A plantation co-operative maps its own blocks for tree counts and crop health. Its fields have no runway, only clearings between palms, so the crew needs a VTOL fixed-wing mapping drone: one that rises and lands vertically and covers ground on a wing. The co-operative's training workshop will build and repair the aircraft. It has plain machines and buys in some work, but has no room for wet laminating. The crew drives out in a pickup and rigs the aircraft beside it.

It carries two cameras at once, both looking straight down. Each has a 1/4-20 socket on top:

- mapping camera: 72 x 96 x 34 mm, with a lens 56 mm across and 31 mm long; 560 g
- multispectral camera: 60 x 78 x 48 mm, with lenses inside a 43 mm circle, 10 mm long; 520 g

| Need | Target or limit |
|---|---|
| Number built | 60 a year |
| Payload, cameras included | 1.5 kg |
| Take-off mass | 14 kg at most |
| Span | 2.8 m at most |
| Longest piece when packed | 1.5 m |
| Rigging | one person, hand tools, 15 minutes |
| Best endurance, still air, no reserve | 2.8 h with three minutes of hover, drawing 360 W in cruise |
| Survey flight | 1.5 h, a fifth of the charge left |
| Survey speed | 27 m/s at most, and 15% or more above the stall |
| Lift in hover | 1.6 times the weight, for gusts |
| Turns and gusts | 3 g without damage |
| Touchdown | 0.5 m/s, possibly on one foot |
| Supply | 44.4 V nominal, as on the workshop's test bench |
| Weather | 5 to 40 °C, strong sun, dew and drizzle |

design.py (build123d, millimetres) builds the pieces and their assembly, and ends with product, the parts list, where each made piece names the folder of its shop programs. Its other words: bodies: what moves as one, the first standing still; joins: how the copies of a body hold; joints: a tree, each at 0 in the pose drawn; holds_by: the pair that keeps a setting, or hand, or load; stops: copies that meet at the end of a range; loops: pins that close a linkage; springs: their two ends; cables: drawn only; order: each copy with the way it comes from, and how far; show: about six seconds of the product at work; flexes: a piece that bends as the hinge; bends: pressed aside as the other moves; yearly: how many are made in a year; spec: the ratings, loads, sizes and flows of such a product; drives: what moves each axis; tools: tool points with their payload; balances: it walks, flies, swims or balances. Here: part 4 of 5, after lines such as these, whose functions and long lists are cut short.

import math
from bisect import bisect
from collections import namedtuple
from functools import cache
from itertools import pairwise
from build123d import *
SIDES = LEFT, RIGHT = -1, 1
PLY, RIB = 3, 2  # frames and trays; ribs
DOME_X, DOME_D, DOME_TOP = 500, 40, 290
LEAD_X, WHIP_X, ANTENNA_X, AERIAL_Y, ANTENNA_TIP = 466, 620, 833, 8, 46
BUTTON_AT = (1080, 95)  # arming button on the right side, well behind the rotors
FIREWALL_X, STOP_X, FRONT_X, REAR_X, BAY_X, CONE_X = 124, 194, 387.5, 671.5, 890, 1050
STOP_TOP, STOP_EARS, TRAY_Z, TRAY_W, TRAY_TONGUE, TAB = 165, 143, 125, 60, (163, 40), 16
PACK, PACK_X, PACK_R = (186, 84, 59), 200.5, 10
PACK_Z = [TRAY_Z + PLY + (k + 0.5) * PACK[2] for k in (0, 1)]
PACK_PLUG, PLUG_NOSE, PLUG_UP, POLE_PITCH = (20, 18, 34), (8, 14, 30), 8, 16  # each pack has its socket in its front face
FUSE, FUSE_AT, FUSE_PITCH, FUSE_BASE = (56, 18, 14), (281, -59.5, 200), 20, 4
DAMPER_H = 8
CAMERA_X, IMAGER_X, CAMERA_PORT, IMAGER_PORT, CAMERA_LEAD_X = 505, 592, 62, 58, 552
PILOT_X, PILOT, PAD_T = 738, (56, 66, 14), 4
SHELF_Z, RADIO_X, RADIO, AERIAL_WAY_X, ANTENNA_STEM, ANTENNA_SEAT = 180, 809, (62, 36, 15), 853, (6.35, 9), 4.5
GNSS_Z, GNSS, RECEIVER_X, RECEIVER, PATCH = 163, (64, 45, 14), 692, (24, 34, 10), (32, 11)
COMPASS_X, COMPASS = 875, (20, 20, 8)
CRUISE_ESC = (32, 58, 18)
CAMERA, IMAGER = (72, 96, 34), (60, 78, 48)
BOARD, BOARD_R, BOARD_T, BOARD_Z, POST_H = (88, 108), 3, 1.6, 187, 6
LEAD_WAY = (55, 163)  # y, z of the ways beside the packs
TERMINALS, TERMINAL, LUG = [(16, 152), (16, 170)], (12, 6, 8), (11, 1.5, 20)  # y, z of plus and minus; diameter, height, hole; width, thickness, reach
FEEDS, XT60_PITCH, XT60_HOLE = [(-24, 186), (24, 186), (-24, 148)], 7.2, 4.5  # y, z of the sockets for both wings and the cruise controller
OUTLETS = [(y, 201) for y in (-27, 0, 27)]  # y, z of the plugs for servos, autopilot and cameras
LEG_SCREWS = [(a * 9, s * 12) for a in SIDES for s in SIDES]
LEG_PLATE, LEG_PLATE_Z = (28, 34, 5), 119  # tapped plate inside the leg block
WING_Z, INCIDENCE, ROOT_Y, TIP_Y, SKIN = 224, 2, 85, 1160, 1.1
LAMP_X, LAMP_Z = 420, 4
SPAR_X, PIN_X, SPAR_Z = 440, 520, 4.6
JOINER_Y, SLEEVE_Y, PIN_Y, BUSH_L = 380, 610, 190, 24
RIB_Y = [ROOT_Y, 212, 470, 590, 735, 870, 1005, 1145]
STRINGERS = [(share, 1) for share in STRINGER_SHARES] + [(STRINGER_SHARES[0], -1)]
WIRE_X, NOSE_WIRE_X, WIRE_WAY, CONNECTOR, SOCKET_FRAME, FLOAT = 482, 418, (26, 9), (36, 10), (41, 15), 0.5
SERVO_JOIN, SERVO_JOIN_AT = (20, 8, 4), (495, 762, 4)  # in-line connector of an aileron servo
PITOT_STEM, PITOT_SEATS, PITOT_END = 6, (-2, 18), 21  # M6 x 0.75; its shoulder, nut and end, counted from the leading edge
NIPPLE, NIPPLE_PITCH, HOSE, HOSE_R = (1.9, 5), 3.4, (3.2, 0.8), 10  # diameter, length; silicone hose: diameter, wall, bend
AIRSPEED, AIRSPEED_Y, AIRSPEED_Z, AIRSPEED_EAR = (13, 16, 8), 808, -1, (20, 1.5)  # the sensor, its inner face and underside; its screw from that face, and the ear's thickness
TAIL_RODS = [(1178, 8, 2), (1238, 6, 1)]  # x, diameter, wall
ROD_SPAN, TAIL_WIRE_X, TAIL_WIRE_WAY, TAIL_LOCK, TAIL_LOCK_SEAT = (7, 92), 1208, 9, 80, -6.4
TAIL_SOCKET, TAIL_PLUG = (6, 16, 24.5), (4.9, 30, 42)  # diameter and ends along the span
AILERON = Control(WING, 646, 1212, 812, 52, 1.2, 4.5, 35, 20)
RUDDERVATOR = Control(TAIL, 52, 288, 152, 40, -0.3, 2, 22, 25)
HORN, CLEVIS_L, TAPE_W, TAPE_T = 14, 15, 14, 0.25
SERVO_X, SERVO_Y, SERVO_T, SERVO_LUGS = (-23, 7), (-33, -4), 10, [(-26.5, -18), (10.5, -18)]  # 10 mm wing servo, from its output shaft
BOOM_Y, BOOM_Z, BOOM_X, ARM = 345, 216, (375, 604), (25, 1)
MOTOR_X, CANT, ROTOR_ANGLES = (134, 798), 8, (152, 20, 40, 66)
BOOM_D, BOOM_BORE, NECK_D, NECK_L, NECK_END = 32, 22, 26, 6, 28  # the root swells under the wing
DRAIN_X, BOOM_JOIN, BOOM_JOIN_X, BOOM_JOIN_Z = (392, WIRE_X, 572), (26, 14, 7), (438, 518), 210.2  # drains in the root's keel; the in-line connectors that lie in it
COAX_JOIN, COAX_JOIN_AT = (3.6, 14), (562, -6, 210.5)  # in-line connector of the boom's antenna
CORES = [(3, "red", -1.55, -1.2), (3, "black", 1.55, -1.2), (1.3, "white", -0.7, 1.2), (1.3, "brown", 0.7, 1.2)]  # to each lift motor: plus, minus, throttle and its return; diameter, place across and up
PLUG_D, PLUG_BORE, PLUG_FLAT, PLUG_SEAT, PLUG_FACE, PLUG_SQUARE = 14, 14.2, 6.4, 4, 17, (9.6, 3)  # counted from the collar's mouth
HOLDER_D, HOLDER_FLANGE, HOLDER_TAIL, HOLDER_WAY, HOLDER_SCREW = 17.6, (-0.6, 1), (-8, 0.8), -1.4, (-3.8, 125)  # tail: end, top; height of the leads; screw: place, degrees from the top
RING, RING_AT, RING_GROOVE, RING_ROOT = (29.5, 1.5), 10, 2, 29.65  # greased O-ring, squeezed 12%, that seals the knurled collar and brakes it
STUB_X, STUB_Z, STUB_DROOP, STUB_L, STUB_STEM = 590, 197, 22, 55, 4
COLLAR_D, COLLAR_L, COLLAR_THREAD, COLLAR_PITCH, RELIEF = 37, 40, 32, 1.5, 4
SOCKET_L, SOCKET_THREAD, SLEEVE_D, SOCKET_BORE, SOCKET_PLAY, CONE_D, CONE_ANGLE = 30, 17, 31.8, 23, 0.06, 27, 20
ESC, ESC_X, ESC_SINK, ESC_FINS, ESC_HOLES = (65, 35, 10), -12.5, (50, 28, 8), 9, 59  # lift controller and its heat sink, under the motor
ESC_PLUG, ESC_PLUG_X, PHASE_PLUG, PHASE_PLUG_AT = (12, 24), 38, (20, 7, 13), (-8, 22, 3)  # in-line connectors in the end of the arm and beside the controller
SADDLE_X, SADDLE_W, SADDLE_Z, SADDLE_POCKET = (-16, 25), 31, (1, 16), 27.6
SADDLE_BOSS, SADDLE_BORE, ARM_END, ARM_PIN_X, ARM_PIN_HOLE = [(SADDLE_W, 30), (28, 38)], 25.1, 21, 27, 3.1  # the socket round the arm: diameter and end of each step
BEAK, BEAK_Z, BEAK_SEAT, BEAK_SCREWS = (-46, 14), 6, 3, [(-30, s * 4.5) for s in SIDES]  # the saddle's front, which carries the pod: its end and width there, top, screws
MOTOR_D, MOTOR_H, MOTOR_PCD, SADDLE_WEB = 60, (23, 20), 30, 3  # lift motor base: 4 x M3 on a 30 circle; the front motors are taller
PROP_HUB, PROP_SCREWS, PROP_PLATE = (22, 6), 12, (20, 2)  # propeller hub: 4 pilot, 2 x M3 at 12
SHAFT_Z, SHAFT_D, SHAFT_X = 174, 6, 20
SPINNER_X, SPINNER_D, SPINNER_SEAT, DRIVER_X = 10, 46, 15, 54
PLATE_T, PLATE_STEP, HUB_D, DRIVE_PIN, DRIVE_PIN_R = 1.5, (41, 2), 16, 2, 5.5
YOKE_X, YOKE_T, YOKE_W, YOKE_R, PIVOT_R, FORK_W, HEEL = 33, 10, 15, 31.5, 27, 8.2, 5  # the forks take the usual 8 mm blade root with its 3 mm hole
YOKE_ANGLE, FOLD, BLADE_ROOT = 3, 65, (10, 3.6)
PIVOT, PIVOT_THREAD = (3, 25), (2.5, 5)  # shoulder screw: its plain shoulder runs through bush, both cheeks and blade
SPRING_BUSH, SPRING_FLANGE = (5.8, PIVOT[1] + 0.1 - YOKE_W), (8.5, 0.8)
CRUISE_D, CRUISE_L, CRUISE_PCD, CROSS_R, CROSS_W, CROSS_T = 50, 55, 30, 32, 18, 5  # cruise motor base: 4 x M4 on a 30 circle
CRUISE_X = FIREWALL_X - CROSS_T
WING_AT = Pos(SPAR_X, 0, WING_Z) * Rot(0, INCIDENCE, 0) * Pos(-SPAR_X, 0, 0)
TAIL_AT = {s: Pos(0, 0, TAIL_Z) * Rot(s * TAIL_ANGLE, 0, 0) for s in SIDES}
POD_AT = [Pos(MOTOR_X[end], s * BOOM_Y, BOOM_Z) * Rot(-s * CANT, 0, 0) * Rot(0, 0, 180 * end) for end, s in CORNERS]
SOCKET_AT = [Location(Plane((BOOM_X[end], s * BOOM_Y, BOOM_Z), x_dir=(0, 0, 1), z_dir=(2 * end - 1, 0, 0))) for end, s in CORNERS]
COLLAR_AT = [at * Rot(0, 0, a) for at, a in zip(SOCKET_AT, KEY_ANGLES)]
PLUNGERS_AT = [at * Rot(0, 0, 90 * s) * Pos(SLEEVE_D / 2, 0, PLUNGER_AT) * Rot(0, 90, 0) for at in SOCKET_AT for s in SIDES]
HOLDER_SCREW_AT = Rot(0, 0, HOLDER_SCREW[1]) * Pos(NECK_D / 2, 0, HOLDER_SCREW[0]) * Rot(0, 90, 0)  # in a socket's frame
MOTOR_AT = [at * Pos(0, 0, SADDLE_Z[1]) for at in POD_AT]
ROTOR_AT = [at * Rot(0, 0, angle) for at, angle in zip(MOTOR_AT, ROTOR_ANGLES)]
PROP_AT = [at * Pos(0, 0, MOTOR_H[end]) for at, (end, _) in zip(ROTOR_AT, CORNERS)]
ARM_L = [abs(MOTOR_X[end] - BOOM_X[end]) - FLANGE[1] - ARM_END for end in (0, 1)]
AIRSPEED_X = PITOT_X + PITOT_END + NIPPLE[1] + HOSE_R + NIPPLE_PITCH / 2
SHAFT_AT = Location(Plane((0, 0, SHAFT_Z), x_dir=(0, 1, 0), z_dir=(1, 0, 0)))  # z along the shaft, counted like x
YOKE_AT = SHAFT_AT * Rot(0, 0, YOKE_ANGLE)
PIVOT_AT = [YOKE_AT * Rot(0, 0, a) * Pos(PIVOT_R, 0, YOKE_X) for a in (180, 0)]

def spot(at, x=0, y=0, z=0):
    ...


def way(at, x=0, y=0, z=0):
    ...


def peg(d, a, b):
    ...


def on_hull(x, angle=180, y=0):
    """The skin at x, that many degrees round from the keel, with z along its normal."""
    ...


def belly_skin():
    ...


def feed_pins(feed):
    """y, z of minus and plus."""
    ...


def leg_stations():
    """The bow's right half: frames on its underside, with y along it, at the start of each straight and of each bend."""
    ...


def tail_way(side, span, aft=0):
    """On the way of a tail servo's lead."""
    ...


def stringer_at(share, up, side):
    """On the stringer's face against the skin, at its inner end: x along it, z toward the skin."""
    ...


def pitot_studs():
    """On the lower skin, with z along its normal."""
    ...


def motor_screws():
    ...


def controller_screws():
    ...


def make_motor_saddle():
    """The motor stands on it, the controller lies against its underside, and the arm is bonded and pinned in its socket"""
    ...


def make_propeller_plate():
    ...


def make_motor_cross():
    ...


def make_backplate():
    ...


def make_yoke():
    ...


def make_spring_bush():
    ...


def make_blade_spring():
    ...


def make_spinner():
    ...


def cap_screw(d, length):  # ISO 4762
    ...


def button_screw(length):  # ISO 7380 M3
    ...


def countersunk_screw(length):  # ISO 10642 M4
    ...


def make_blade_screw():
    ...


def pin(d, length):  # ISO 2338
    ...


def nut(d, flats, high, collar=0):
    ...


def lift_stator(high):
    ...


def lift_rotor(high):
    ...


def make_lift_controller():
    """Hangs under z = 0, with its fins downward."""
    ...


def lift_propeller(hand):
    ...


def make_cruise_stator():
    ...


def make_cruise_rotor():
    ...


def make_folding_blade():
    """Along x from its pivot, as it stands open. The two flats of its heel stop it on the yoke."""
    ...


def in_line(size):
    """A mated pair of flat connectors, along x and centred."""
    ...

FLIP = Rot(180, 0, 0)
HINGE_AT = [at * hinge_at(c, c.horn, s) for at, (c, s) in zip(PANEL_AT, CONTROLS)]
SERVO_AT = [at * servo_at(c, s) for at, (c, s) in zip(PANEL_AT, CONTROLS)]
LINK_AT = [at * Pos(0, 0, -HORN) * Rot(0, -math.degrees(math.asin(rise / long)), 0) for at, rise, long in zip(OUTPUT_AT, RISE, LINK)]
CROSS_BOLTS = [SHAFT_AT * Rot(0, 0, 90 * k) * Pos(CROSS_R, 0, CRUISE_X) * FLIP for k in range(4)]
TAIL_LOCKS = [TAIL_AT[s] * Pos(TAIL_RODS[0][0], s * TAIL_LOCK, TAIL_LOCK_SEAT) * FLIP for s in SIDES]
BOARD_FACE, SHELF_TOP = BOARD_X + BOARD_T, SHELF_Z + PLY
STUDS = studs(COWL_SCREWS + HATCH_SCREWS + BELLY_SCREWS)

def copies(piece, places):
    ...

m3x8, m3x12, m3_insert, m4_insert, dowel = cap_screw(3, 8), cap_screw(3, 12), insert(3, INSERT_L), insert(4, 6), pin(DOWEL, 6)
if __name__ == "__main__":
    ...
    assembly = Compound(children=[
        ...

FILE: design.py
        *copies(peg(ESC_PLUG[0], (-ESC_PLUG[1] / 2, 0, 0), (ESC_PLUG[1] / 2, 0, 0)), [at * Pos(ESC_PLUG_X, 0, 0) for at in POD_AT]),  # Controller connector
        *copies(in_line(PHASE_PLUG), [at * Pos(*PHASE_PLUG_AT) for at in POD_AT]),  # Motor connector
        *copies(make_lift_controller(), [at * Pos(ESC_X, 0, SADDLE_Z[0]) for at in POD_AT]),  # Lift controller
        *copies(button_screw(16), [at * Pos(x, y, SADDLE_Z[0] - ESC[2]) * FLIP for at in POD_AT for x, y in controller_screws()]),  # Controller screw
        *copies(make_motor_saddle(), POD_AT),  # Motor saddle
        *copies(dowel, [at * Pos(ARM_PIN_X, 0, -SADDLE_W / 2) for at in POD_AT]),  # Saddle pin
        *copies(m3x8, [at * Pos(x, y, -SADDLE_WEB) * FLIP for at in MOTOR_AT for x, y in motor_screws()]),  # Motor screw
        *copies(lift_stator(MOTOR_H[0]), MOTOR_AT[:2]),  # Front lift stator
        *copies(lift_rotor(MOTOR_H[0]), ROTOR_AT[:2]),  # Front lift rotor
        *copies(lift_stator(MOTOR_H[1]), MOTOR_AT[2:]),  # Rear lift stator
        *copies(lift_rotor(MOTOR_H[1]), ROTOR_AT[2:]),  # Rear lift rotor
        *copies(lift_propeller(-1), [PROP_AT[k] * Pos(0, 0, PROP_HUB[1] / 2) for k in (0, 3)]),  # Clockwise propeller
        *copies(lift_propeller(1), [PROP_AT[k] * Pos(0, 0, PROP_HUB[1] / 2) for k in (1, 2)]),  # Anticlockwise propeller
        *copies(make_propeller_plate(), [at * Pos(0, 0, PROP_HUB[1]) for at in PROP_AT]),  # Propeller plate
        *copies(button_screw(12), [at * Pos(0, s * PROP_SCREWS / 2, PROP_HUB[1] + PROP_PLATE[1]) for at in PROP_AT for s in SIDES]),  # Propeller screw
        SHAFT_AT * Pos(0, 0, CRUISE_X) * make_motor_cross(),  # Motor cross-1
        *copies(countersunk_screw(10), [SHAFT_AT * Rot(0, 0, 90 * k) * Pos(CRUISE_PCD / 2, 0, FIREWALL_X) for k in range(4)]),  # Cruise motor screw
        *copies(cap_screw(3, 10), CROSS_BOLTS),  # Cross screw
        *copies(m3_insert, [at * Pos(0, 0, -CROSS_T) for at in CROSS_BOLTS]),  # Firewall insert
        SHAFT_AT * make_cruise_stator(),  # Cruise stator-1
        YOKE_AT * make_cruise_rotor(),  # Cruise rotor-1
        YOKE_AT * make_backplate(),  # Backplate-1
        YOKE_AT * Pos(DRIVE_PIN_R, 0, DRIVER_X - 20) * pin(DRIVE_PIN, 24),  # Drive pin-1
        YOKE_AT * Pos(0, 0, YOKE_X) * make_yoke(),  # Yoke-1
        YOKE_AT * Pos(0, 0, YOKE_X - YOKE_T / 2) * FLIP * nut(6, 10, 5.2, 1.8),  # Shaft nut-1
        YOKE_AT * make_spinner(),  # Spinner-1
        YOKE_AT * Pos(0, 0, SPINNER_SEAT) * FLIP * m3x12,  # Spinner screw-1
        *copies(make_folding_blade(), [at * Rot(0, -FOLD, 0) for at in PIVOT_AT]),  # Folding blade
        *copies(make_spring_bush(), [at * Pos(0, -YOKE_W / 2, 0) * Rot(90, 0, 0) for at in PIVOT_AT]),  # Spring bush
        *copies(make_blade_spring(), PIVOT_AT),  # Blade spring
        *copies(make_blade_screw(), [at * Pos(0, -YOKE_W / 2 - SPRING_BUSH[1], 0) * Rot(90, 0, 0) for at in PIVOT_AT]),  # Blade screw
        *copies(nut(PIVOT_THREAD[0], 5, 2, 0.75), [at * Pos(0, YOKE_W / 2, 0) * Rot(-90, 0, 0) for at in PIVOT_AT]),  # Blade nut
    ])


# ---------------------------------------------------------------- the product

ORANGE, BLUE, BLACK, ANODISED = "#f5b27c paint", "#2b66c2 paint", "#15171f paint", "black anodised"
NYLON, UNIT, CARBON = "#3a3c40 plastic", "#1d1f24 plastic", "#2f3d4d plastic"
HAND = ("Left", "Right")
ROTORS = ["front left rotor", "front right rotor", "rear left rotor", "rear right rotor"]
LIFT_MOTORS = [[f"{end} lift {part}-{n}" for part in ("stator", "rotor")] for end in ("Front", "Rear") for n in (1, 2)]
PROPELLERS = ["Clockwise propeller-1", "Anticlockwise propeller-1", "Anticlockwise propeller-2", "Clockwise propeller-2"]
ARMS = ["Front left arm-1", "Front right arm-1", "Rear left arm-1", "Rear right arm-1"]
SURFACES = ["left aileron", "right aileron", "left ruddervator", "right ruddervator"]
FLAPS = [("Aileron", 1), ("Aileron", 2), ("Ruddervator", 1), ("Ruddervator", 2)]
HINGE_SEATS = ["Left upper skin-1", "Right upper skin-1", "Left tail panel-1", "Right tail panel-1"]
STRIPS = ("Inner", "Middle", "Outer")
SHELLS = ["Left shell-1", "Right shell-1"]
X, Y, Z = Vector(1, 0, 0), Vector(0, 1, 0), Vector(0, 0, 1)


def some(name, count, k=0):
    """The k-th lot of so many copies."""
    return [f"{name}-{k * count + i + 1}" for i in range(count)]


def made(material, finish, *names, **more):
    return {name: {"folder": name.lower().replace(" ", "_"), "material": material, "finish": finish, **more} for name in names}


def standard(size, *names):
    return {name: {"bought": size} for name in names}


def unit(name, grams, finish=UNIT, material="PC", **more):
    return {"bought": name, "grams": grams, "finish": finish, "material": material, **more}


def thread(d, pitch, a, b, male=False):
    return {"male": male, "d": d, "pitch": pitch, "from": list(a), "to": list(b)}


def put(names, side=None, travel=30, **more):
    return {"put": [names] if isinstance(names, str) else names, **({"from": list(side), "travel": travel} if side else {}), **more}


def group(name, steps, side, travel=30, **more):
    return [{"group": name, "steps": steps}, put("@" + name, side, travel, **more)]


def glue(firsts, seconds):
    return [[a, b, "glue"] for a in firsts for b in seconds]


def press(firsts, seconds):
    return [[a, b, "press"] for a, b in zip(firsts, seconds)]


def lead(d, colour, *corners):
    """A cable through these corners, each rounded to over three diameters."""
    corners = [Vector(c) for c in corners]
    runs = [b - a for a, b in zip(corners, corners[1:])]
    through = [(corners[0], runs[0].normalized())]
    for corner, a, b in zip(corners[1:], runs, runs[1:]):
        reach = min(max(3.3 * d * math.tan(math.radians(a.get_angle(b)) / 2), 2 * d), a.length / (1.05 if a is runs[0] else 2.05), b.length / (1.05 if b is runs[-1] else 2.05))
        through += [(corner - a.normalized() * reach, a.normalized()), (corner + b.normalized() * reach, b.normalized())]
    through.append((corners[-1], runs[-1].normalized()))
    return {"d": d, "finish": f"{colour} rubber", "through": [["airframe", list(p), list(v)] for p, v in through]}


def loom(d, colours, *corners):
    """Cores of these colours, side by side."""
    corners, cores = [Vector(c) for c in corners], []
    first, last = (corners[1] - corners[0]).normalized(), (corners[-1] - corners[-2]).normalized()
    for k, colour in enumerate(colours):
        shift = Vector(1, 1, 1) * 0.72 * d * (k - (len(colours) - 1) / 2)
        cores.append(lead(d, colour, corners[0] + shift - first * shift.dot(first), *[c + shift for c in corners[1:-1]], corners[-1] + shift - last * shift.dot(last)))
    return cores


PAIR, SIGNAL, TRIO, QUAD = ("black", "red"), ("brown", "white"), ("black", "red", "white"), ("black", "red", "white", "yellow")
PORT_Z, PORT_X = SHELF_TOP + PAD_T + PILOT[2], [PILOT_X + s * (PILOT[0] / 2 - 4.5) for s in SIDES]  # the autopilot's ports face up


def port(x, y, z):
    """Down from a lead's height into the autopilot."""
    return (x, y, z), (x, y, PORT_Z)


def heavy_cables():
    """Plus and minus lie side by side all the way: the packs' leads on the right wall, the cruise controller's on the left."""
    way_y, way_z = LEAD_WAY[0] - 1, LEAD_WAY[1]
    (fuse_x, fuse_y, fuse_z), lug_x, turn_x = Vector(FUSE_AT) + (0, FUSE[2] / 2, 0), BOARD_FACE + TERMINAL[1] + LUG[1] + 1.5, 152

    def pole(pack, up):
        """From a plug, with a loop of slack in the nose."""
        z = PACK_Z[pack] + PLUG_UP + up * POLE_PITCH / 2
        return (PACK_X - PACK_PLUG[0], 0, z), (turn_x, 0, z)

    cables = [lead(6.3, "red", *pole(1, -1), (turn_x, -44, fuse_z), (215, fuse_y, fuse_z), (fuse_x - FUSE[0] / 2, fuse_y, fuse_z)),
              lead(6.3, "black", *pole(0, 1), (turn_x, -44, 172), (215, -53, 170.5), (fuse_x + 22, -53, 170.5), (fuse_x + 22, -53, fuse_z - FUSE[1] / 2))]
    for colour, pack, up, (y, z) in zip(PAIR[::-1], (0, 1), SIDES, TERMINALS):
        cables.append(lead(6.3, colour, *pole(pack, up), (turn_x, 44, 169 + 9 * up), (215, way_y, way_z + 3.3 * up), (330, way_y, way_z + 3.3 * up), (360, way_y + 3, z),
                           (lug_x, way_y + 3, z), (lug_x, y + LUG[2], z)))
    for colour, s, (y, z) in zip(PAIR, SIDES, feed_pins(FEEDS[2])):
        x, level = 434 + 2.5 * s, 157.5 - 2.2 * s
        cables.append(lead(4, colour, (BOARD_FACE, y, z), (x, y, z), (x, -way_y - 1, level), (215, 1 - way_y, level), (177 + 5 * s, -42, 141), (177 + 5 * s, -CRUISE_ESC[1] / 2, 141)))
    for k in (-1, 0, 1):
        at, start = SHAFT_AT * Rot(0, 0, -45 + 9 * k), Vector(STOP_X - CRUISE_ESC[0] - 0.5, 18 + 4 * k, 141)
        cables.append(lead(3, "black", start, start - (6, 0, 0), spot(at, 29, 0, 140), spot(at, 28, 0, FIREWALL_X + 2), spot(at, 23.5, 0, CRUISE_X - 1.5)))
    return cables


def fuselage_cables():
    (front, rear), (servos, pilot, cameras), gnss = PORT_X, OUTLETS, REAR_X - GNSS[2]
    camera, imager, button = CAMERA_X + CAMERA[0] / 2, IMAGER_X - IMAGER[0] / 2, on_hull(*BUTTON_AT)
    cables = [*loom(2, PAIR, (BOARD_FACE, *servos), (422, *servos), (432, -12, 211), *port(front, -12, 211)),
              *loom(1.1, PAIR + QUAD, (BOARD_FACE, *pilot), (414, *pilot), (430, 5, 211), *port(front, 5, 211)),
              *loom(1.3, PAIR, (BOARD_FACE, cameras[0] - 2.5, cameras[1]), (414, cameras[0] - 2.5, cameras[1]), (422, 8, 194), (432, 6, 176), (CAMERA_X - CAMERA[0] / 2, 6, 176)),
              *loom(1.3, PAIR, (BOARD_FACE, cameras[0] + 2.5, cameras[1]), (424, cameras[0] + 2.5, cameras[1]), (434, 12, 199.5), (535, 12, 199.5), (CAMERA_LEAD_X, 3, 199.5), (CAMERA_LEAD_X, 3, 175), (imager, 3, 175)),
              lead(1.8, "white", (camera, -4, 175), (CAMERA_LEAD_X - 3, -4, 175), (CAMERA_LEAD_X - 3, -4, 217), (580, -23, 217), *port(front, -23, 212)),
              lead(1.8, "white", (imager, -4, 168), (CAMERA_LEAD_X + 3, -4, 168), (CAMERA_LEAD_X + 3, -4, 217), (585, -19, 217), *port(front, -19, 212)),
              lead(1.8, "grey", (camera, 43, 170), (630, 46, 170), (642, 26, 160), (gnss, 26, 160)),
              lead(1.8, "grey", (IMAGER_X + IMAGER[0] / 2, -24, 160), (634, -24, 160), (644, 12, 160), (gnss, 12, 160)),
              *loom(1.3, SIGNAL, (186, -22, TRAY_Z + PLY + CRUISE_ESC[2]), (186, -22, 162), (186, -48, 164), (215, -53, 164), (410, -57, 166), (412, -42, 196), (422, -38, 212), (440, -29, 213), *port(front, -29, 212)),
              *loom(1.1, QUAD, (gnss, 20, 178), (648, 20, 178), (648, 14, 211), *port(front, 14, 211)),
              lead(2, "black", (DOME_X - 13.8, AERIAL_Y, DOME_TOP - 10), (LEAD_X, AERIAL_Y, DOME_TOP - 10), (LEAD_X, AERIAL_Y, 254), (646, -6, 238), (646, -6, 178), (gnss, -6, 178)),
              lead(2, "black", spot(on_hull(WHIP_X, 180, AERIAL_Y), z=-5), (WHIP_X - 1, 7, 242), (RECEIVER_X, 0, 230), (RECEIVER_X, 0, SHELF_TOP + RECEIVER[2])),
              *loom(1.1, TRIO, (RECEIVER_X, RECEIVER[1] / 2, 188), (RECEIVER_X, 24, 188), (698, 22, 208), *port(front, 22, 208)),
              *loom(1.1, QUAD, (RADIO_X - RADIO[0] / 2, 0, 191), (771, 0, 191), (771, 0, 210), *port(rear, 0, 210)),
              lead(2, "black", (ANTENNA_X, AERIAL_Y, belly_skin() + ANTENNA_STEM[1]), (ANTENNA_X, AERIAL_Y, 158), (AERIAL_WAY_X, AERIAL_Y, 168), (AERIAL_WAY_X, AERIAL_Y, 191), (RADIO_X + RADIO[0] / 2, AERIAL_Y, 191)),
              *loom(1.1, QUAD, (COMPASS_X, 0, SHELF_TOP + COMPASS[2]), (COMPASS_X, 0, 207), *port(rear, 10, 208)),
              *loom(1.1, TRIO, spot(button, z=-14), spot(button, z=-26), (CONE_X, 4, 194), (BAY_X, 24, 203), *port(rear, 29, 208))]
    for k, s in enumerate(SIDES):
        servo, socket = SERVO_AT[2 + k], TAIL_SOCKET[1] + 3
        cables += [*loom(1.3, TRIO, *port(rear, 22 * s, 212)[::-1], (BAY_X, 20 * s, 212), (CONE_X, 6 * s, 204), (1190, 6 * s, 204), tail_way(s, socket, -13), tail_way(s, socket, -TAIL_SOCKET[0] / 2)),
                   *loom(1.3, TRIO, tail_way(s, TAIL_PLUG[2]), tail_way(s, 54), tail_way(s, 66, -18), tail_way(s, 76, 18), tail_way(s, 94, -14),
                         spot(servo, SERVO_X[0] + 6, s * (SERVO_Y[0] - 14)), spot(servo, SERVO_X[0] + 6, s * SERVO_Y[0]))]
    return cables


def arm_cables(corner):
    """Twisted loosely, so that their connector can be drawn out of the arm's end. The motor's leads turn in the pod's nose."""
    pod, plug, (x, y, z), front = POD_AT[corner], abs(MOTOR_X[corner // 2] - BOOM_X[corner // 2]) - SOCKET_L, PHASE_PLUG_AT, ESC_X - ESC[0] / 2
    cables = []
    for k, (across, up) in zip((-1, 0, 1), ((13.4, 3.8), (10.3, 3), (11, 6.2))):
        level, angle = z + 3.1 * k, Rot(0, 0, 53 + 8 * k)
        cables += [lead(3, "black", *[spot(pod, *p) for p in ((front, -7.5 - 3.1 * k, -5), (front - 11, -7.5 - 3.1 * k, -5), (front - 11, across - 1, up - 1), (front + 6, across, up),
                                                              (front + 21, y - 0.5, level + 1), (x - PHASE_PLUG[0] / 2, y, level))]),
                   lead(3, "black", spot(pod, x + PHASE_PLUG[0] / 2, y, level), spot(pod, x + PHASE_PLUG[0] / 2 + 13.4 - 3.2 * k, y, level), spot(pod * angle, 24, 0, SADDLE_Z[1] + 1.5))]
    for k, (d, colour, *_) in enumerate(CORES):
        at, start = pod * Rot(45 + 90 * k, 0, 0), ESC_PLUG_X + ESC_PLUG[1] / 2
        coil = [spot(at * Rot(90 * i, 0, 0), start + 18 + 10 * i, 9.5) for i in range(7)]
        cables += [lead(d, colour, spot(at, start, 2.4), spot(at, start + 5, 2.4), *coil, spot(at * Rot(180, 0, 0), start + 94, 2.4), spot(at * Rot(180, 0, 0), plug, 2.4)),
                   lead(d, colour, spot(at, start - ESC_PLUG[1], 2.4), spot(at, ESC_X + ESC[0] / 2, 2.4) - way(pod, z=1) * 2.5)]
    return cables


def wing_cables(k):
    s, socket, plug, servo, (join_x, join_y, join_z) = SIDES[k], ROOT_Y - 11, ROOT_Y + 12, SERVO_AT[k], SERVO_JOIN_AT

    def wing(x, y, z=SPAR_Z):
        return spot(WING_AT, x, s * y, z)

    def over_spar(y, x):
        """From the plug into the wing's nose."""
        return wing(459, y, 9), wing(452, y + 20, 16.6), wing(430, y + 45, 16.6), wing(x, y + 70)

    cables = [*loom(1.3, TRIO, wing(WIRE_X + 11, socket), wing(WIRE_X + 11, 30), (512, s * 28, 236), (660, s * 28, 232), (700, s * 28, 219), *port(PILOT_X - 8, s * 28, 219)),
              lead(3, "grey", wing(WIRE_X + 5, socket), wing(WIRE_X + 5, 22), (508, s * 22, 237), (660, s * 22, 233), *port(PILOT_X + 6, s * 23, 224)),
              lead(1.4, "black", wing(WIRE_X, socket), wing(WIRE_X, 15), (506, s * 15, 238), (RECEIVER_X, 1.5 + s * 8.5, 230), (RECEIVER_X, 1.5 + s * 8.5, SHELF_TOP + RECEIVER[2]))]
    for colour, pole, (y, z) in zip(PAIR, SIDES, feed_pins(FEEDS[k])):
        inner = -pole * s
        x, turn = WIRE_X - 8.5 + 3 * inner, 433 + 3 * inner
        cables.append(lead(4, colour, (BOARD_FACE, y, z), (turn, y, z), (turn, s * 56, z), wing(x, 56), wing(x, socket)))
    for end, out in enumerate(SIDES):  # a bow of slack in the wing lets the boom down far enough to part its connectors
        for (d, colour, dy, dz), dx in zip(CORES, (2.4, 5.8, 8.4, 10)):
            x, y, level, join, mouth = WIRE_X + out * dx, s * (BOOM_Y + dy), BOOM_JOIN_Z + dz, BOOM_JOIN_X[end], BOOM_Z + HOLDER_WAY + dz
            cables += [lead(d, colour, wing(x, plug, 6), wing(x, 226, 6), wing(x + 45, 258, 3.5), wing(x + 45, 282, 3.5), wing(x, 314, 6), wing(x, BOOM_Y + dy, 6), (x, y, level), (join - out * BOOM_JOIN[0] / 2, y, level)),
                       lead(d, colour, (join + out * BOOM_JOIN[0] / 2, y, level), (BOOM_X[end] - out * 32, y, level), (BOOM_X[end] - out * 14, y, mouth), (BOOM_X[end] + out * PLUG_SEAT, y, mouth))]
        cables += arm_cables(2 * end + k)
    (coax_x, coax_y, coax_z), over = Vector(COAX_JOIN_AT) + (0, BOOM_Y, 0), BOOM_JOIN_Z + BOOM_JOIN[2] / 2 + 0.8
    bay = [wing(LAMP_X, 745), wing(412, 770, 9.3), wing(412, 842, 9.3), wing(LAMP_X, 864)] * (s == RIGHT)
    cables += [lead(1.4, "black", wing(WIRE_X, plug, 1.5), wing(WIRE_X, 226, 1.5), wing(WIRE_X + 45, 258, 1.5), wing(WIRE_X + 45, 282, 1.5), wing(WIRE_X, 314, 1.5), wing(WIRE_X, BOOM_Y - 3.7, 1.5),
                    (WIRE_X, s * (BOOM_Y - 3.7), 212), (492, s * (BOOM_Y - 4), 212), (502, s * (BOOM_Y - 4), over), (536, s * (BOOM_Y - 4.5), over), (549, s * coax_y, coax_z), (coax_x - COAX_JOIN[1] / 2, s * coax_y, coax_z)),
               lead(1.4, "black", (coax_x + COAX_JOIN[1] / 2, s * coax_y, coax_z), (STUB_X - 14, s * coax_y, coax_z), (STUB_X, s * BOOM_Y, BOOM_Z - BOOM_BORE / 2 + 1.5)),
               *loom(1.3, TRIO, wing(WIRE_X + 5, plug, 1.5), wing(WIRE_X + 5, 222, 1.5), wing(PIN_X - 9, 234, -1), wing(PIN_X - 9, 305, -1), wing(PIN_X - 9, 328), wing(PIN_X - 9, 375), wing(477, 460), wing(471, join_y - 14),
                     wing(join_x + 23, join_y - 14, join_z), wing(join_x + 23, join_y, join_z), wing(join_x + SERVO_JOIN[0] / 2, join_y, join_z)),
               *loom(1.3, TRIO, wing(join_x - SERVO_JOIN[0] / 2, join_y, join_z), spot(servo, SERVO_X[0] + 6, s * (SERVO_Y[0] - 16)), spot(servo, SERVO_X[0] + 6, s * SERVO_Y[0])),
               *loom(1, PAIR, wing(WIRE_X - 15, plug, 8), *over_spar(120, LAMP_X), *bay, wing(LAMP_X, TIP_Y - 4, LAMP_Z))]
    if s == RIGHT:  # with slack, so that the sensor comes out through its hatch
        socket = AIRSPEED_Y + AIRSPEED[1] / 2
        cables += loom(0.9, TRIO, wing(WIRE_X - 15, plug, 4), *over_spar(112, LAMP_X - 4), wing(LAMP_X - 4, 742), wing(402, 752, 4), wing(426, 764, 4), wing(408, 776, 7.5), wing(408, socket, 7), wing(AIRSPEED_X - AIRSPEED[0] / 2, socket, 4))
    return cables


def control_steps(k):
    """Surface, hinge strip, servo and linkage."""
    (name, n), hinge, servo, link = FLAPS[k], HINGE_AT[k], SERVO_AT[k], LINK_AT[k]
    below = way(servo, z=-1)
    ends = [put(copy, way(link, out)) for part in ("Clevis nut", "Clevis") for copy, out in zip(some(part, 2, k), SIDES)]
    return [put(f"{name} hinge-{n}", way(hinge, z=1)),
            *group(SURFACES[k], [put(f"{name}-{n}"), put(f"{name} horn-{n}", way(hinge, z=-1))], way(hinge, 1, 0, -1), 60),
            put([f"Servo-{k + 1}", f"Servo arm-{k + 1}"], below), put(some("Servo screw", 2, k), below), put(f"Servo cover-{k + 1}", below), put(some("Cover screw", 4, k), below),
            *group(f"{SURFACES[k]} link", [put(f"{name} pushrod-{n}"), *ends], way(link, z=-1)),
            put(some("Link screw", 2, k), way(link, y=1)), put(some("Link nut", 2, k), way(link, y=-1))]


def arm_steps(k):
    n, collar, pod = k + 1, COLLAR_AT[k], POD_AT[k]
    out, up, key = way(collar, z=1), way(pod, z=1), way(collar, 1)
    ferrule = [put(f"Arm ferrule-{n}"), put(f"Arm key-{n}", key), put(f"Arm plug-{n}", -out)]
    saddle = [put(f"Pod-{n}"), put(some("Pod insert", 2, k), -up, 40), put(f"Motor saddle-{n}", -up, 50), put(some("Saddle screw", 2, k), -up, 40)]
    steps = [put(ARMS[k]), *group(f"ferrule {n}", ferrule, -out, 70), put(f"Ferrule pin-{n}", key), put(f"Collar-{n}", out, ARM_L[k // 2] + COLLAR_L), put(f"Controller connector-{n}", out, 40),
             *group(f"pod {n}", saddle, out, 80), put(f"Saddle pin-{n}", -up), put(LIFT_MOTORS[k], up, 40), put(some("Motor screw", 4, k), -up, 50),
             put(f"Motor connector-{n}", -up, 40), put(f"Lift controller-{n}", -up), put(some("Controller screw", 2, k), -up), put(f"Pod cover-{n}", -up), put(some("Pod screw", 4, k), -up)]
    return group(f"arm {n}", steps, out, 60)


def boom_steps(k):
    """Each socket comes potted in its holder on a finished lead, whose connector goes first through the mouth."""
    steps = [put(f"{HAND[k]} boom root-1")]
    for corner in (k, k + 2):
        n, out = corner + 1, way(SOCKET_AT[corner], z=1)
        steps += [put(f"Boom connector-{n}", Z), *group(f"socket {n}", [put(f"Socket holder-{n}"), put(f"Arm socket-{n}", out)], out, 50), put(f"Holder screw-{n}", way(SOCKET_AT[corner] * HOLDER_SCREW_AT, z=1)),
                  *[put(name, way(at, z=1)) for name, at in zip(some("Collar plunger", 2, corner), PLUNGERS_AT[2 * corner:])], put(f"Collar ring-{n}", out)]
    return [*group(f"boom {k + 1}", [*steps, put(f"Boom antenna-{k + 1}", -Z), put(f"Antenna connector-{k + 1}", Z)], -Z), put(some("Boom screw", 4, k), -Z)]


def pitot_steps():
    """All but the mount go in and come out after the wing is closed."""
    back, down = way(WING_AT, 1), way(WING_AT, z=-1)
    return [put("Pitot tube-1", -back, 40), put("Pitot nut-1", path=[list(back * 9), list(down * 30)]), put("Airspeed sensor-1", down), put("Airspeed screw-1", down),
            put(["Pitot hose-1", "Static hose-1"], in_place="threaded"), put("Pitot cover-1", down), *[put(name, way(WING_AT * at, z=1)) for name, at in zip(some("Pitot cover screw", 2), pitot_studs())]]


def doublers(k):
    """The doubled ribs of one wing, each with its pair."""
    return {f"{rib}-{k + 1}": some(f"{tube} doubler", 2, 2 * i + k) for tube, ribs in (("Sleeve", ("Rib B", "Rib C")), ("Spar", ("Rib F", "Tip rib"))) for i, rib in enumerate(ribs)}


def wing_steps(k):
    s, n, hand = SIDES[k], k + 1, HAND[k]
    out, up, back = Y * s, way(WING_AT, z=1), way(WING_AT, 1)
    inner, outer = some("Spar bush", 2, k)

    def doubled(name, side, travel):
        rib = f"{name}-{n}"
        return group(f"doubled {rib}", [put(rib), *[put(copy, Y * face) for copy, face in zip(doublers(k)[rib], SIDES)]], side, travel)

    steps = [put(f"Outer spar-{n}"), put(outer, -out, SLEEVE_Y - JOINER_Y + 5), put(inner, -out), put(f"Spar sleeve-{n}", -out, SLEEVE_Y - JOINER_Y + 5),
             *doubled("Rib C", -out, RIB_Y[3]), *doubled("Rib B", -out, RIB_Y[2]), *group(f"boom rib {n}", [put(f"Boom rib-{n}"), put(some("Boom insert", 4, k), Z)], -out, BOOM_Y),
             put(f"Rib A-{n}", -out, RIB_Y[1]), put(f"Root rib-{n}", -out), put(f"Pin sleeve-{n}", -out, RIB_Y[1]), put(f"Wing plug-{n}", -out), put(f"Lock block-{n}", -back, 50),
             put(f"Rib D-{n}", out, TIP_Y - RIB_Y[4]), put(f"Rib E-{n}", out, TIP_Y - RIB_Y[5]), *doubled("Rib F", out, TIP_Y - RIB_Y[6]), *doubled("Tip rib", out, TIP_Y - RIB_Y[7]),
             put(f"Rear spar-{n}", back, 60), *[put(name, way(WING_AT * stringer_at(*place, s), z=1)) for name, place in zip(some("Stringer", len(STRINGERS), k), STRINGERS)],
             *[put(f"{name} nose strip-{n}", -back) for name in STRIPS], put(f"{hand} lower skin-1", -up, 40), put(f"{hand} servo frame-1", up, 40), put(f"Servo connector-{n}", up)]
    if s == RIGHT:
        steps.append(put("Pitot mount-1", up))
    steps += [put(f"{hand} upper skin-1", up, 40), *group(f"tip {n}", [put(f"{hand} tip-1"), put(f"Lamp-{n}", -out), put(f"{hand} lamp cover-1", out, 80)], out), *control_steps(k),
              *(pitot_steps() if s == RIGHT else []), *boom_steps(k)]
    return [*group(f"wing {n}", steps, out, JOINER_Y), put(f"Wing lock screw-{n}", -up), *arm_steps(k), *arm_steps(k + 2)]


def tail_steps(k):
    s, n = SIDES[k], k + 1
    out = way(TAIL_AT[s], y=s)
    steps = [put(f"{HAND[k]} tail panel-1"), put([f"Front tail sleeve-{n}", f"Rear tail sleeve-{n}"], -out, ROD_SPAN[1]), *control_steps(k + 2)]
    return [put([f"Front tail rod-{n}", f"Rear tail rod-{n}", f"Tail plug-{n}"], out, 50), *group(f"tail {n}", steps, out, ROD_SPAN[1]), put(f"Tail lock screw-{n}", way(TAIL_LOCKS[k], z=1))]


def on_studs(name, first, count):
    return [put(f"{name}-{i + 1}", way(STUDS[i], z=1)) for i in range(first, first + count)]

def fuselage_steps():
    cradle = [put("Front frame-1")]
    tail = [put("Tail block-1"), *[put(f"Tail socket-{k + 1}", way(TAIL_AT[s], y=s)) for k, s in enumerate(SIDES)]]
    canopy = [put("Canopy ledge-1"), put("Canopy-1", path=[[7, 0, 3.2], [0, 0, 60]]), put("Latch knob-1", Z), *[put(f"Latch {name}-1", -Z, 60) for name in ("ring", "cam", "screw", "leaf")]]
    legs = [put("Leg block-1"), put("Leg plate-1", Z), put(some("Fuse insert", 2), Y), put("Main fuse-1", path=[[0, 20, 0], [0, 0, 60]]), put(some("Fuse screw", 2), Y)]
    for k, s in enumerate(SIDES):
        cradle += group(f"side {k + 1}", [put(f"Side plate-{k + 1}"), put([f"Cleat-{k + 1}", f"Cleat-{k + 3}"], Y * -s), put([f"Cleat insert-{k + 1}", f"Cleat insert-{k + 3}"], -Z)], X)
    cradle += [*group("belly ledge", [put("Belly ledge-1"), *on_studs("Hatch insert", 6, 4)], X, 300), put("Rear frame-1", X), put("Avionics tray-1", X), put("Bay frame-1", X),
               *group("leg block", legs, -X, 60), put("Battery tray-1", -X, 240), put("Battery stop-1", -X, 40), put("Cruise controller-1", Z), put("Back strip-1", Z), put("Keel strip-1", -Z)]
    steps = [put("Right shell-1"), put("Arming button-1", way(on_hull(*BUTTON_AT), z=1)),
             *group("firewall", [put("Firewall-1"), put(some("Firewall insert", 4), -X), *on_studs("Hatch insert", 0, 2)], -Y, 80), *group("canopy", canopy, -Y, 80),
             *group("hatch ledge", [put("Hatch ledge-1"), *on_studs("Hatch insert", 2, 4)], -Y, 80), *group("tail block", tail, -Y, 110),
             *group("cone", [put("Cone frame-1"), put("Upper cone strip-1", Z), put("Lower cone strip-1", -Z)], -Y, 110), *group("cradle", cradle, -Y, 160),
             put("Whip antenna-1", way(on_hull(WHIP_X, 180, AERIAL_Y), z=1)), put("Belly antenna-1", -Z), put("Antenna nut-1", path=[[0, 0, 12], [0, -70, 0]]),
             put("Left shell-1", -Y, 80), put("Tail cap-1", X), put("Centre sleeve-1", Y, 2 * ROOT_Y), put("Rear joiner-1", Y, PIN_Y + ROOT_Y)]
    for k, s in enumerate(SIDES):
        fairing = [put(f"{HAND[k]} fairing-1"), put([f"Socket frame-{k + 1}", f"Wing socket-{k + 1}"], Y * s, 40), put(f"Lock insert-{k + 1}", way(WING_AT, z=-1))]
        steps += group(f"fairing {k + 1}", fairing, Y * s, PIN_Y)
    feet = [put(f"Foot-{k + 1}", way(Rot(0, 0, a) * leg_stations()[-1][1], y=1)) for k, a in enumerate((180, 0))]
    return steps + [*group("dome", [put("Antenna dome-1"), put("Satellite antenna-1", -Z)], Z), put("Tail leg-1", -Z, 60),
                    *group("legs", [put("Leg bow-1"), *feet], -Z), put(some("Leg screw", 4), -Z)]


def cruise_steps():
    yoke = [put("Yoke-1")]
    for n, at in enumerate(PIVOT_AT, 1):
        yoke += [put(f"Folding blade-{n}", way(at, 1)), *[put(f"{name}-{n}", way(at, y=-1), 40) for name in ("Blade spring", "Spring bush", "Blade screw")], put(f"Blade nut-{n}", way(at, y=1))]
    return [*group("cruise motor", [put(["Cruise stator-1", "Cruise rotor-1"]), put("Motor cross-1", X), put(some("Cruise motor screw", 4), X)], -X, 40), put(some("Cross screw", 4), -X, 110),
            put("Cowl-1", -X, 100), *on_studs("Hatch screw", 0, 2), *group("backplate", [put("Backplate-1"), put("Drive pin-1", -X)], -X, 50), *group("yoke", yoke, -X, 200),
            put("Shaft nut-1", -X), put("Spinner-1", -X, 50), put("Spinner screw-1", -X)]


def loading_steps():
    screws, from_belly = some("Damper screw", 8), [[16, 0, 0], [0, 0, -130]]
    deck = [put("Deck-1"), put(some("Damper", 4), -Z), put(screws[::2], Z)]
    sensors = [put("Sensor plate-1"), put(["Mapping camera-1", "Multispectral camera-1"], -Z), put(some("Camera screw", 2), Z)]
    canopy_off = {name: [0, 0, 300] for name in ("Canopy-1", "Latch knob-1", "Latch ring-1", "Latch cam-1", "Latch screw-1", "Latch leaf-1")}
    return [*[put(name, path=from_belly) for name in some("Board post", 4)], *group("board", [put("Power board-1"), put([*some("Main terminal", 2), *some("Feed fuse", 3)], X)], None, path=[[10, 0, 0], [0, 0, -130]]),
            *[put(name, path=from_belly) for name in (*some("Board screw", 4), *some("Main lug", 2), *some("Terminal screw", 2))], put("Satellite receiver-1", path=[[-16, 0, 0], [0, 0, -80]]),
            *group("deck", deck, -Z, 140), put(some("Deck screw", 4), -Z, 110), *group("sensors", sensors, -Z, 100), put(screws[1::2], -Z, 100), put("Belly cover-1", -Z, 110), *on_studs("Hatch screw", 6, 4),
            *group("autopilot", [put("Autopilot-1"), put(some("Damping pad", 4), -Z)], Z, 80), put("Control receiver-1", path=[[0, 0, 36], [14, 0, 0], [0, 0, 50]]), put("Telemetry radio-1", Z, 80),
            put("Compass-1", path=[[0, 0, 5], [-14, 0, 0], [0, 0, 70]]), put("Rear hatch-1", Z, 50), *on_studs("Hatch screw", 2, 4),
            put("Battery-1", path=[[0, 0, 42], [-31, 0, 0], [0, 0, 130]], aside=canopy_off), put("Battery plug-1", path=[[-10, 0, 0], [0, 0, 130]], aside=canopy_off),
            put("Battery-2", path=[[-31, 0, 0], [0, 0, 110]], aside=canopy_off), put(some("Strap", 2), in_place="wound"),
            put("Battery gate-1", Z, 140, aside=canopy_off), put("Battery plug-2", path=[[-12, 0, 0], [0, 0, 80]], aside=canopy_off)]


def wing_joins(k):
    n, hand = k + 1, HAND[k]
    skins, ribs = [f"{hand} upper skin-1", f"{hand} lower skin-1"], [f"{name}-{n}" for name in ("Root rib", "Rib A", "Boom rib", "Rib B", "Rib C", "Rib D", "Rib E", "Rib F", "Tip rib")]
    return [*glue(skins[:1], skins[1:]), *glue(skins, ribs + [f"Rear spar-{n}", f"Lock block-{n}", f"{hand} servo frame-1", f"{hand} tip-1"] + [f"{name} nose strip-{n}" for name in STRIPS]),
            *[join for rib, pair in doublers(k).items() for join in glue([rib], pair)],
            *[[name, skins[up < 0], "glue"] for name, (_, up) in zip(some("Stringer", len(STRINGERS), k), STRINGERS)],
            *glue([f"Spar sleeve-{n}"], [f"Boom rib-{n}"] + some("Spar bush", 2, k)), *glue([f"Outer spar-{n}"], some("Spar bush", 2, k)),
            *glue(ribs[:1], [f"Pin sleeve-{n}", f"Wing plug-{n}", f"Lock block-{n}"]), *glue([f"{hand} tip-1"], [f"Lamp-{n}", f"{hand} lamp cover-1"]),
            *glue([f"{hand} fairing-1"], [SHELLS[k], "Centre sleeve-1", "Rear joiner-1", f"Socket frame-{n}"]), *press([f"Lock insert-{n}"], [f"{hand} fairing-1"]),
            *press(some("Boom insert", 4, k), [f"Boom rib-{n}"] * 4), *glue([f"{hand} boom root-1"], [f"Boom antenna-{n}", f"Socket holder-{n}", f"Socket holder-{n + 2}"]),
            *glue([f"{hand} tail panel-1"], [f"Front tail sleeve-{n}", f"Rear tail sleeve-{n}"]), *glue(["Tail block-1"], [f"Front tail rod-{n}", f"Rear tail rod-{n}", f"Tail socket-{n}"]),
            *press([f"Tail plug-{n}"], [f"Tail socket-{n}"]),
            *glue([f"Side plate-{n}"], ["Front frame-1", "Rear frame-1", "Centre sleeve-1", "Rear joiner-1", f"Cleat-{n}", f"Cleat-{n + 2}"])]


FRONT_MOTOR = "brushless outrunner motor 6013, 260 rpm/V, 44 V, 1600 W, two ball bearings"
REAR_MOTOR = "brushless outrunner motor 6010, 260 rpm/V, 44 V, 1300 W, two ball bearings"
CRUISE_MOTOR = "brushless outrunner motor 5055, 230 rpm/V, 44 V, 1600 W, ball bearings"
SERVO = "wing servo 10 mm, 8 V 1.2 A, 0.75 N m, steel gears 300:1, ball bearing, position sensor"
WING_SOCKET = "keyed blind-mate socket floating 0.5 mm in its frame, 2 x 60 A, 1 coaxial and 14 signal contacts"
LIFT_RPM, CRUISE_RPM, LIFT_THRUST = 9000, 9000, (60, 60, 55, 55)
UNFOLDED = {"blade 1": FOLD, "blade 2": FOLD}

product = {
    "name": "VTOL fixed-wing mapping drone",
    "yearly": 60,
    "balances": True,
    "pieces": {
        **made("ABS", ORANGE, "Left shell", "Right shell", "Left upper skin", "Left lower skin", "Right upper skin", "Right lower skin", "Servo cover"),
        **made("PA12", ORANGE, "Cowl", "Tail cap", "Rear hatch", "Belly cover", "Left fairing", "Right fairing", "Left tail panel", "Right tail panel", "Pod", "Pod cover", "Pitot mount", "Pitot cover",
               "Leg block", "Tail block", "Aileron horn", "Ruddervator horn"),
        **made("PA12", BLUE, "Canopy", "Left tip", "Right tip"),
        **made("PA12", BLACK, "Latch knob", "Antenna dome", "Foot"),
        **made("PA12", "white paint", "Spinner"),
        **made("PA12", NYLON, "Latch cam", "Canopy ledge", "Hatch ledge", "Belly ledge", "Firewall", "Cleat", "Board post", "Boom rib", "Lock block", "Left servo frame", "Right servo frame",
               "Socket holder", "Back strip", "Keel strip", "Upper cone strip", "Lower cone strip", "Inner nose strip", "Middle nose strip", "Outer nose strip"),
        **made("PA12", NYLON, "Latch leaf", flexible=True),
        **made("ABS", "white plastic", "Stringer"),
        **made("stainless spring steel 301", "stainless steel", "Blade spring", flexible=True),
        **made("resin", "white plastic", "Left lamp cover", "Right lamp cover"),
        **made("plywood", "plywood", "Battery stop", "Battery gate", "Front frame", "Rear frame", "Bay frame", "Cone frame", "Battery tray", "Avionics tray", "Side plate", "Deck", "Sensor plate",
               "Root rib", "Rib A", "Rib B", "Rib C", "Rib D", "Rib E", "Rib F", "Tip rib", "Sleeve doubler", "Spar doubler"),
        **made("spruce", "spruce", "Rear spar"),
        **made("cedar", ORANGE, "Aileron", "Ruddervator"),
        **made("fabric", "#f5b27c fabric", "Aileron hinge", "Ruddervator hinge", flexible=True),
        **made("foam", "black foam", "Damping pad"),
        **made("aluminium 7075-T6", "aluminium", "Centre sleeve", "Main joiner", "Rear joiner", "Spar sleeve", "Outer spar", "Pin sleeve", "Rear tail rod"),
        **made("aluminium 7075-T6", "aluminium", "Front tail rod", threads=[thread(3, 0.5, (0, s * TAIL_RODS[0][1] / 2, TAIL_LOCK), (0, s * (TAIL_RODS[0][1] / 2 - TAIL_RODS[0][2]), TAIL_LOCK)) for s in SIDES]),
        **made("aluminium 6061-T6", ORANGE, "Front left arm", "Front right arm", "Rear left arm", "Rear right arm"),
        **made("aluminium 6061-T6", "aluminium", "Spar bush", "Backplate", "Front tail sleeve", "Rear tail sleeve", "Spring bush"),
        **made("aluminium 6061-T6", ANODISED, "Arm ferrule", "Propeller plate", "Motor cross", "Yoke"),
        **made("aluminium 6061-T6", ANODISED, "Motor saddle", threads=[thread(3, 0.5, (x, y, SADDLE_Z[0]), (x, y, top)) for (x, y), top in zip(controller_screws(), (BEAK_Z, SADDLE_Z[1]))]),
        **made("aluminium 6061-T6", ORANGE, "Left boom root", "Right boom root",
               threads=[thread(COLLAR_THREAD, COLLAR_PITCH, (0, 0, x + out * SOCKET_THREAD), (0, 0, x + out * SOCKET_L), True) for x, out in zip(BOOM_X, SIDES)]),
        **made("aluminium 6061-T6", ANODISED, "Collar", threads=[thread(COLLAR_THREAD, COLLAR_PITCH, (0, 0, SOCKET_THREAD - 1), (0, 0, SOCKET_L - 1))]),
        **made("spring steel", BLACK, "Leg bow"), **made("aluminium 7075-T6", BLACK, "Tail leg"),
        **made("aluminium 7075-T6", "aluminium", "Leg plate", threads=[thread(4, 0.7, (x, y, 0), (x, y, LEG_PLATE[2])) for x, y in LEG_SCREWS]),
        **made("FR4", "green", "Power board"),
        **standard("ISO7380 M3x6", "Hatch screw"), **standard("ISO7380 M3x12", "Propeller screw"), **standard("ISO4762 M3x6", "Damper screw"),
        **standard("ISO4762 M3x8", "Deck screw", "Motor screw", "Fuse screw"), **standard("ISO4762 M3x10", "Cross screw"), **standard("ISO4762 M3x12", "Spinner screw"),
        **standard("ISO7380 M3x8", "Saddle screw"), **standard("ISO7380 M3x16", "Controller screw"),
        **standard("ISO4762 M3x20", "Boom screw"), **standard("ISO4762 M5x8", "Terminal screw"),
        **standard("ISO4762 M4x10", "Wing lock screw"), **standard("ISO4762 M4x16", "Leg screw"),
        **standard("ISO10642 M4x10", "Cruise motor screw"), **standard("ISO7380 M3x10", "Tail lock screw"), **standard("ISO10511 M2.5", "Blade nut"), **standard("ISO7040 M6", "Shaft nut"), **standard("ISO4032 M2", "Clevis nut"),
        **standard("TAPPING 2.2x6.5", "Servo screw", "Cover screw", "Latch screw", "Pod screw", "Holder screw", "Airspeed screw", "Pitot cover screw"), **standard("TAPPING 2.9x9.5", "Board screw"),
        **standard("INSERT M3x4", "Hatch insert", "Cleat insert", "Boom insert", "Firewall insert", "Fuse insert", "Pod insert"), **standard("INSERT M4x6", "Lock insert"),
        **standard("ISO2338 3x8", "Arm key"), **standard("ISO2338 3x6", "Ferrule pin", "Saddle pin"), **standard("ISO2338 2x24", "Drive pin"), **standard("ISO4762 M2x8", "Link screw"), **standard("ISO10511 M2", "Link nut"),
        **standard(f"ROD M2x{AILERON.rod}", "Aileron pushrod"), **standard(f"ROD M2x{RUDDERVATOR.rod}", "Ruddervator pushrod"), **standard("ORING 6x1.5", "Latch ring"),
        **standard(f"ORING {RING[0]}x{RING[1]}", "Collar ring"),
        **{f"{end} lift stator": unit(motor, grams, "#4a4458 paint", "aluminium 6061-T6", threads=[thread(3, 0.5, (x, y, 0), (x, y, 6.5)) for x, y in motor_screws()])
           for end, motor, grams in (("Front", FRONT_MOTOR, 145), ("Rear", REAR_MOTOR, 120))},
        **{f"{end} lift rotor": unit(motor, grams, ANODISED, "aluminium 6061-T6", threads=[thread(3, 0.5, (0, s * PROP_SCREWS / 2, high), (0, s * PROP_SCREWS / 2, high - 5.5)) for s in SIDES])
           for end, motor, grams, high in (("Front", FRONT_MOTOR, 90, MOTOR_H[0]), ("Rear", REAR_MOTOR, 75, MOTOR_H[1]))},
        "Cruise stator": unit(CRUISE_MOTOR, 190, "copper", "aluminium 6061-T6",
                              threads=[thread(4, 0.7, spot(at, z=CRUISE_X), spot(at, z=CRUISE_X - 7)) for at in (Rot(0, 0, 90 * k) * Pos(CRUISE_PCD / 2, 0) for k in range(4))]),
        "Cruise rotor": unit(CRUISE_MOTOR, 140, ANODISED, "aluminium 6061-T6",
                             threads=[thread(6, 1, (0, 0, SHAFT_X), (0, 0, SHAFT_X + 10), True), thread(3, 0.5, (0, 0, SHAFT_X), (0, 0, SHAFT_X + 9))]),
        "Clockwise propeller": unit("carbon propeller 16 x 5.4, clockwise", 28, CARBON, "PA6-GF30"),
        "Anticlockwise propeller": unit("carbon propeller 16 x 5.4, anticlockwise", 28, CARBON, "PA6-GF30"),
        "Folding blade": unit("carbon folding propeller blade 13 x 10, 8 mm root", 11, "#6f7f90 plastic", "PA6-GF30"),
        "Blade screw": unit("shoulder screw 3 x 25 with M2.5 thread, class 12.9", 2, "blackened steel", "alloy steel 42CrMo4",
                            threads=[thread(PIVOT_THREAD[0], 0.45, (0, 0, -PIVOT[1]), (0, 0, -PIVOT[1] - PIVOT_THREAD[1]), True)]),
        "Collar plunger": unit("press-fit ball plunger 4 x 5, stainless, 12 N", 0.3, "stainless steel", "stainless steel 304"),
        "Servo": unit(SERVO, 21, "aluminium", "aluminium 6061-T6"),
        "Servo arm": unit(SERVO, 2, ANODISED, "aluminium 6061-T6"),
        "Clevis": unit("M2 clevis", 0.6, ANODISED, "aluminium 6061-T6", threads=[thread(2, 0.4, (CLEVIS_L, 0, 0), (CLEVIS_L / 2, 0, 0))]),
        "Lift controller": unit("potted brushless speed controller 12S 50 V 60 A with capacitors and finned heat sink, 65 x 35 x 18", 50, ANODISED, "aluminium 6061-T6"),
        "Motor connector": unit("keyed in-line connector on its cable, 3 x 40 A", 4),
        "Boom connector": unit("sealed keyed in-line connector on its cable, 2 x 40 A and 2 signal contacts", 4),
        "Antenna connector": unit("sealed in-line MMCX coaxial connector on its cable", 1),
        "Controller connector": unit("keyed in-line connector on its cable, 2 x 40 A and 2 signal contacts", 4),
        "Cruise controller": unit("brushless speed controller 12S 50 V 115 A with brake", 75),
        "Battery": unit("lithium-ion battery pack 6S 22.2 V 25 Ah with protection board, thermistor, carrying strap and 180 A socket", 2200, "#30343c plastic"),
        "Strap": unit("hook-and-loop battery strap 20 mm", 8, "black fabric", "fabric"),
        "Battery plug": unit("keyed anti-spark battery plug, 2 x 180 A", 22, "yellow plastic", "PA6"),
        "Main terminal": unit("solder-in terminal bush M5, 180 A", 5, "brass", "brass C360", threads=[thread(5, 0.8, (0, 0, TERMINAL[1]), (0, 0, -BOARD_T))]),
        "Main lug": unit("crimp cable lug M5 for 8 AWG", 4, "copper", "copper"),
        "Main fuse": unit("MIDI fuse 150 A 58 V in a covered holder", 30, material="PBT-GF30"),
        "Feed fuse": unit("slow MIDI fuse 60 A 58 V in a solder-in holder", 12, material="PBT-GF30"),
        "Tail socket": unit("keyed round socket, 3 contacts 3 A", 1),
        "Tail plug": unit("keyed round plug, 3 contacts 3 A", 1),
        "Servo connector": unit("keyed in-line connector on its cable, 3 contacts 3 A", 1),
        "Socket frame": unit(WING_SOCKET, 3),
        "Wing socket": unit(WING_SOCKET, 12),
        "Wing plug": unit("keyed plug, 2 x 60 A, 1 coaxial and 14 signal contacts", 12),
        "Arm socket": unit("keyed round socket, 2 x 40 A and 2 signal contacts", 4),
        "Arm plug": unit("keyed round plug, 2 x 40 A and 2 signal contacts", 4),
        "Autopilot": unit("flight controller with gyroscopes, accelerometers and barometer, 5 V 2.5 W", 70, "#e8701a plastic"),
        "Compass": unit("remote three-axis compass 5 V 0.05 W", 6),
        "Lamp": unit("navigation light module with its LED driver, 5 V 1 W", 2, "clear"),
        "Satellite receiver": unit("PPK satellite receiver with two event inputs, 5 V 1 W", 35),
        "Satellite antenna": unit("dual-band satellite patch antenna", 20),
        "Control receiver": unit("radio control receiver 5 V 0.5 W", 12),
        "Telemetry radio": unit("telemetry radio modem 900 MHz 5 V 2 W", 35, "aluminium", "aluminium 6061-T6"),
        "Belly antenna": unit("900 MHz panel-mount rod antenna with lead", 16, threads=[thread(ANTENNA_STEM[0], 0.706, (0, 0, belly_skin()), (0, 0, belly_skin() + ANTENNA_STEM[1]), True)]),
        "Antenna nut": unit("panel nut 1/4-36", 0.5, "brass", "brass C360", threads=[thread(ANTENNA_STEM[0], 0.706, (0, 0, 0), (0, 0, 2))]),
        "Whip antenna": unit("2.4 GHz whip antenna", 2, "#8a6a55 plastic"),
        "Boom antenna": unit("2.4 GHz elbow antenna with lead", 4),
        "Arming button": unit("arming push button 8 mm with lamp, 5 V", 4, "red plastic"),
        "Pitot tube": unit("panel-mount pitot-static tube 4 mm with two nipples", 4, "aluminium", "aluminium 6061-T6", threads=[thread(PITOT_STEM, 0.75, (0, 0, PITOT_SEATS[1] - 4), (0, 0, PITOT_END), True)]),
        "Pitot nut": unit("panel nut M6 x 0.75", 0.3, "aluminium", "aluminium 6061-T6", threads=[thread(PITOT_STEM, 0.75, (0, 0, 0), (0, 0, 2))]),
        **{name: unit("silicone hose 1.6 x 3.2", 0.2, "clear", "silicone", tube=HOSE[0]) for name in ("Pitot hose", "Static hose")},
        "Airspeed sensor": unit("differential pressure sensor with two nipples and a keyed socket, 5 V 0.1 W", 3),
        "Mapping camera": unit("mapping camera with 35 mm lens, 8 V 6 W", 560, threads=[thread(6.35, 1.27, (0, 0, 0), (0, 0, -7))]),
        "Multispectral camera": unit("multispectral and thermal camera, 8 V 7 W", 520, "#b02a22 plastic", threads=[thread(6.35, 1.27, (0, 0, 0), (0, 0, -7))]),
        "Camera screw": unit("camera screw 1/4-20 x 8", 4, "stainless steel", "stainless steel 304", threads=[thread(6.35, 1.27, (0, 0, 0), (0, 0, -8), True)]),
        "Damper": unit("rubber vibration mount 10 x 8, M3 both ends", 2, "black rubber", "rubber", threads=[thread(3, 0.5, (0, 0, z), (0, 0, DAMPER_H / 2 + dz)) for z, dz in ((0, -0.3), (DAMPER_H, 0.3))]),
    },
    "bodies": {
        "airframe": [],
        "latch": ["Latch knob-1", "Latch cam-1", "Latch screw-1"],
        **{name: [LIFT_MOTORS[k][1], PROPELLERS[k], f"Propeller plate-{k + 1}", *some("Propeller screw", 2, k)] for k, name in enumerate(ROTORS)},
        "cruise propeller": ["Cruise rotor-1", "Backplate-1", "Drive pin-1", "Yoke-1", "Shaft nut-1", "Spinner-1", "Spinner screw-1", *[copy for name in ("Blade screw", "Blade nut", "Spring bush", "Blade spring") for copy in some(name, 2)]],
        **{f"blade {n}": [f"Folding blade-{n}"] for n in (1, 2)},
        **{name: [f"{flap}-{n}", f"{flap} horn-{n}"] for name, (flap, n) in zip(SURFACES, FLAPS)},
        **{f"{name} servo": [f"Servo arm-{k + 1}"] for k, name in enumerate(SURFACES)},
        **{f"{name} rod": [f"{flap} pushrod-{n}", *some("Clevis", 2, k), *some("Clevis nut", 2, k), *some("Link screw", 2, k), *some("Link nut", 2, k)] for k, (name, (flap, n)) in enumerate(zip(SURFACES, FLAPS))},
    },
    # Bonds are toughened epoxy, and elastic polyurethane where a long strip of nylon or spruce meets ABS.
    # Each wing tube is bonded to one rib only: 30 K slide the tip rib 1.6 mm along the spar, and the root rib 0.5.
    # Inserts are melted in, the battery and tail plugs hold by their contacts' friction, and the hoses by their stretch: press
    # Socket holders are bedded in silicone, which seals them and lets them be drawn: glue
    # Cruise controller, receivers, radio and compass sit on double-sided tape, and the damping pads are self-adhesive: glue
    # The straps close by hook and loop: tie
    "joins": [
        *glue(SHELLS[:1], SHELLS[1:]),
        *glue(SHELLS, [f"{name}-1" for name in ("Firewall", "Canopy ledge", "Hatch ledge", "Belly ledge", "Battery stop", "Front frame", "Rear frame", "Bay frame", "Cone frame", "Leg block",
                                               "Tail block", "Tail cap", "Antenna dome", "Back strip", "Keel strip", "Upper cone strip", "Lower cone strip")]),
        *glue(SHELLS[1:], ["Whip antenna-1", "Arming button-1"]), *glue(["Antenna dome-1"], ["Satellite antenna-1"]), *glue(["Canopy-1"], ["Latch leaf-1"]),
        *glue(["Battery tray-1"], ["Battery stop-1", "Front frame-1", "Leg block-1", "Cruise controller-1"]), *glue(["Front frame-1"], some("Board post", 4)),
        *[[name, "Power board-1", "solder"] for name in (*some("Main terminal", 2), *some("Feed fuse", 3))], *glue(["Rear frame-1"], ["Satellite receiver-1"]),
        *glue(["Avionics tray-1"], ["Rear frame-1", "Bay frame-1", "Control receiver-1", "Telemetry radio-1", "Compass-1"]), *glue(some("Damping pad", 4), ["Avionics tray-1", "Autopilot-1"]),
        *glue(["Belly ledge-1"], ["Front frame-1", "Rear frame-1"]), *glue(["Leg bow-1"], some("Foot", 2)), *glue(["Tail block-1"], ["Tail leg-1"]), *glue(["Pitot mount-1"], ["Right upper skin-1", "Right lower skin-1"]),
        *glue(["Leg block-1"], ["Leg plate-1"]), *[[name, end, "press"] for name in ("Pitot hose-1", "Static hose-1") for end in ("Pitot tube-1", "Airspeed sensor-1")],
        *press(some("Hatch insert", 10), ["Firewall-1"] * 2 + ["Hatch ledge-1"] * 4 + ["Belly ledge-1"] * 4), *press(some("Firewall insert", 4), ["Firewall-1"] * 4),
        *press(some("Cleat insert", 4), some("Cleat", 4)), *press(some("Fuse insert", 2), ["Leg block-1"] * 2),
        *press(some("Battery plug", 2), some("Battery", 2)), *[[strap, name, "tie"] for strap in some("Strap", 2) for name in ("Battery tray-1", *some("Battery", 2))],
        *wing_joins(0), *wing_joins(1),
        *[join for n, name in enumerate(ARMS, 1) for join in glue([name], [f"Arm ferrule-{n}", f"Pod-{n}", f"Motor saddle-{n}"]) + glue([f"Arm ferrule-{n}"], [f"Arm plug-{n}"]) + glue([f"Socket holder-{n}"], [f"Arm socket-{n}"])
          + press(some("Pod insert", 2, n - 1), [f"Pod-{n}"] * 2) + press(some("Collar plunger", 2, n - 1), [f"{HAND[(n - 1) % 2]} boom root-1"] * 2)],
        *press(some("Arm key", 4) + some("Ferrule pin", 4), some("Arm ferrule", 4) * 2), *press(some("Saddle pin", 4), some("Motor saddle", 4)), *press(["Drive pin-1"], ["Backplate-1"]),
        *[join for (flap, n), seat in zip(FLAPS, HINGE_SEATS) for join in glue([f"{flap} hinge-{n}"], [seat, f"{flap}-{n}"]) + glue([f"{flap}-{n}"], [f"{flap} horn-{n}"])],
    ],
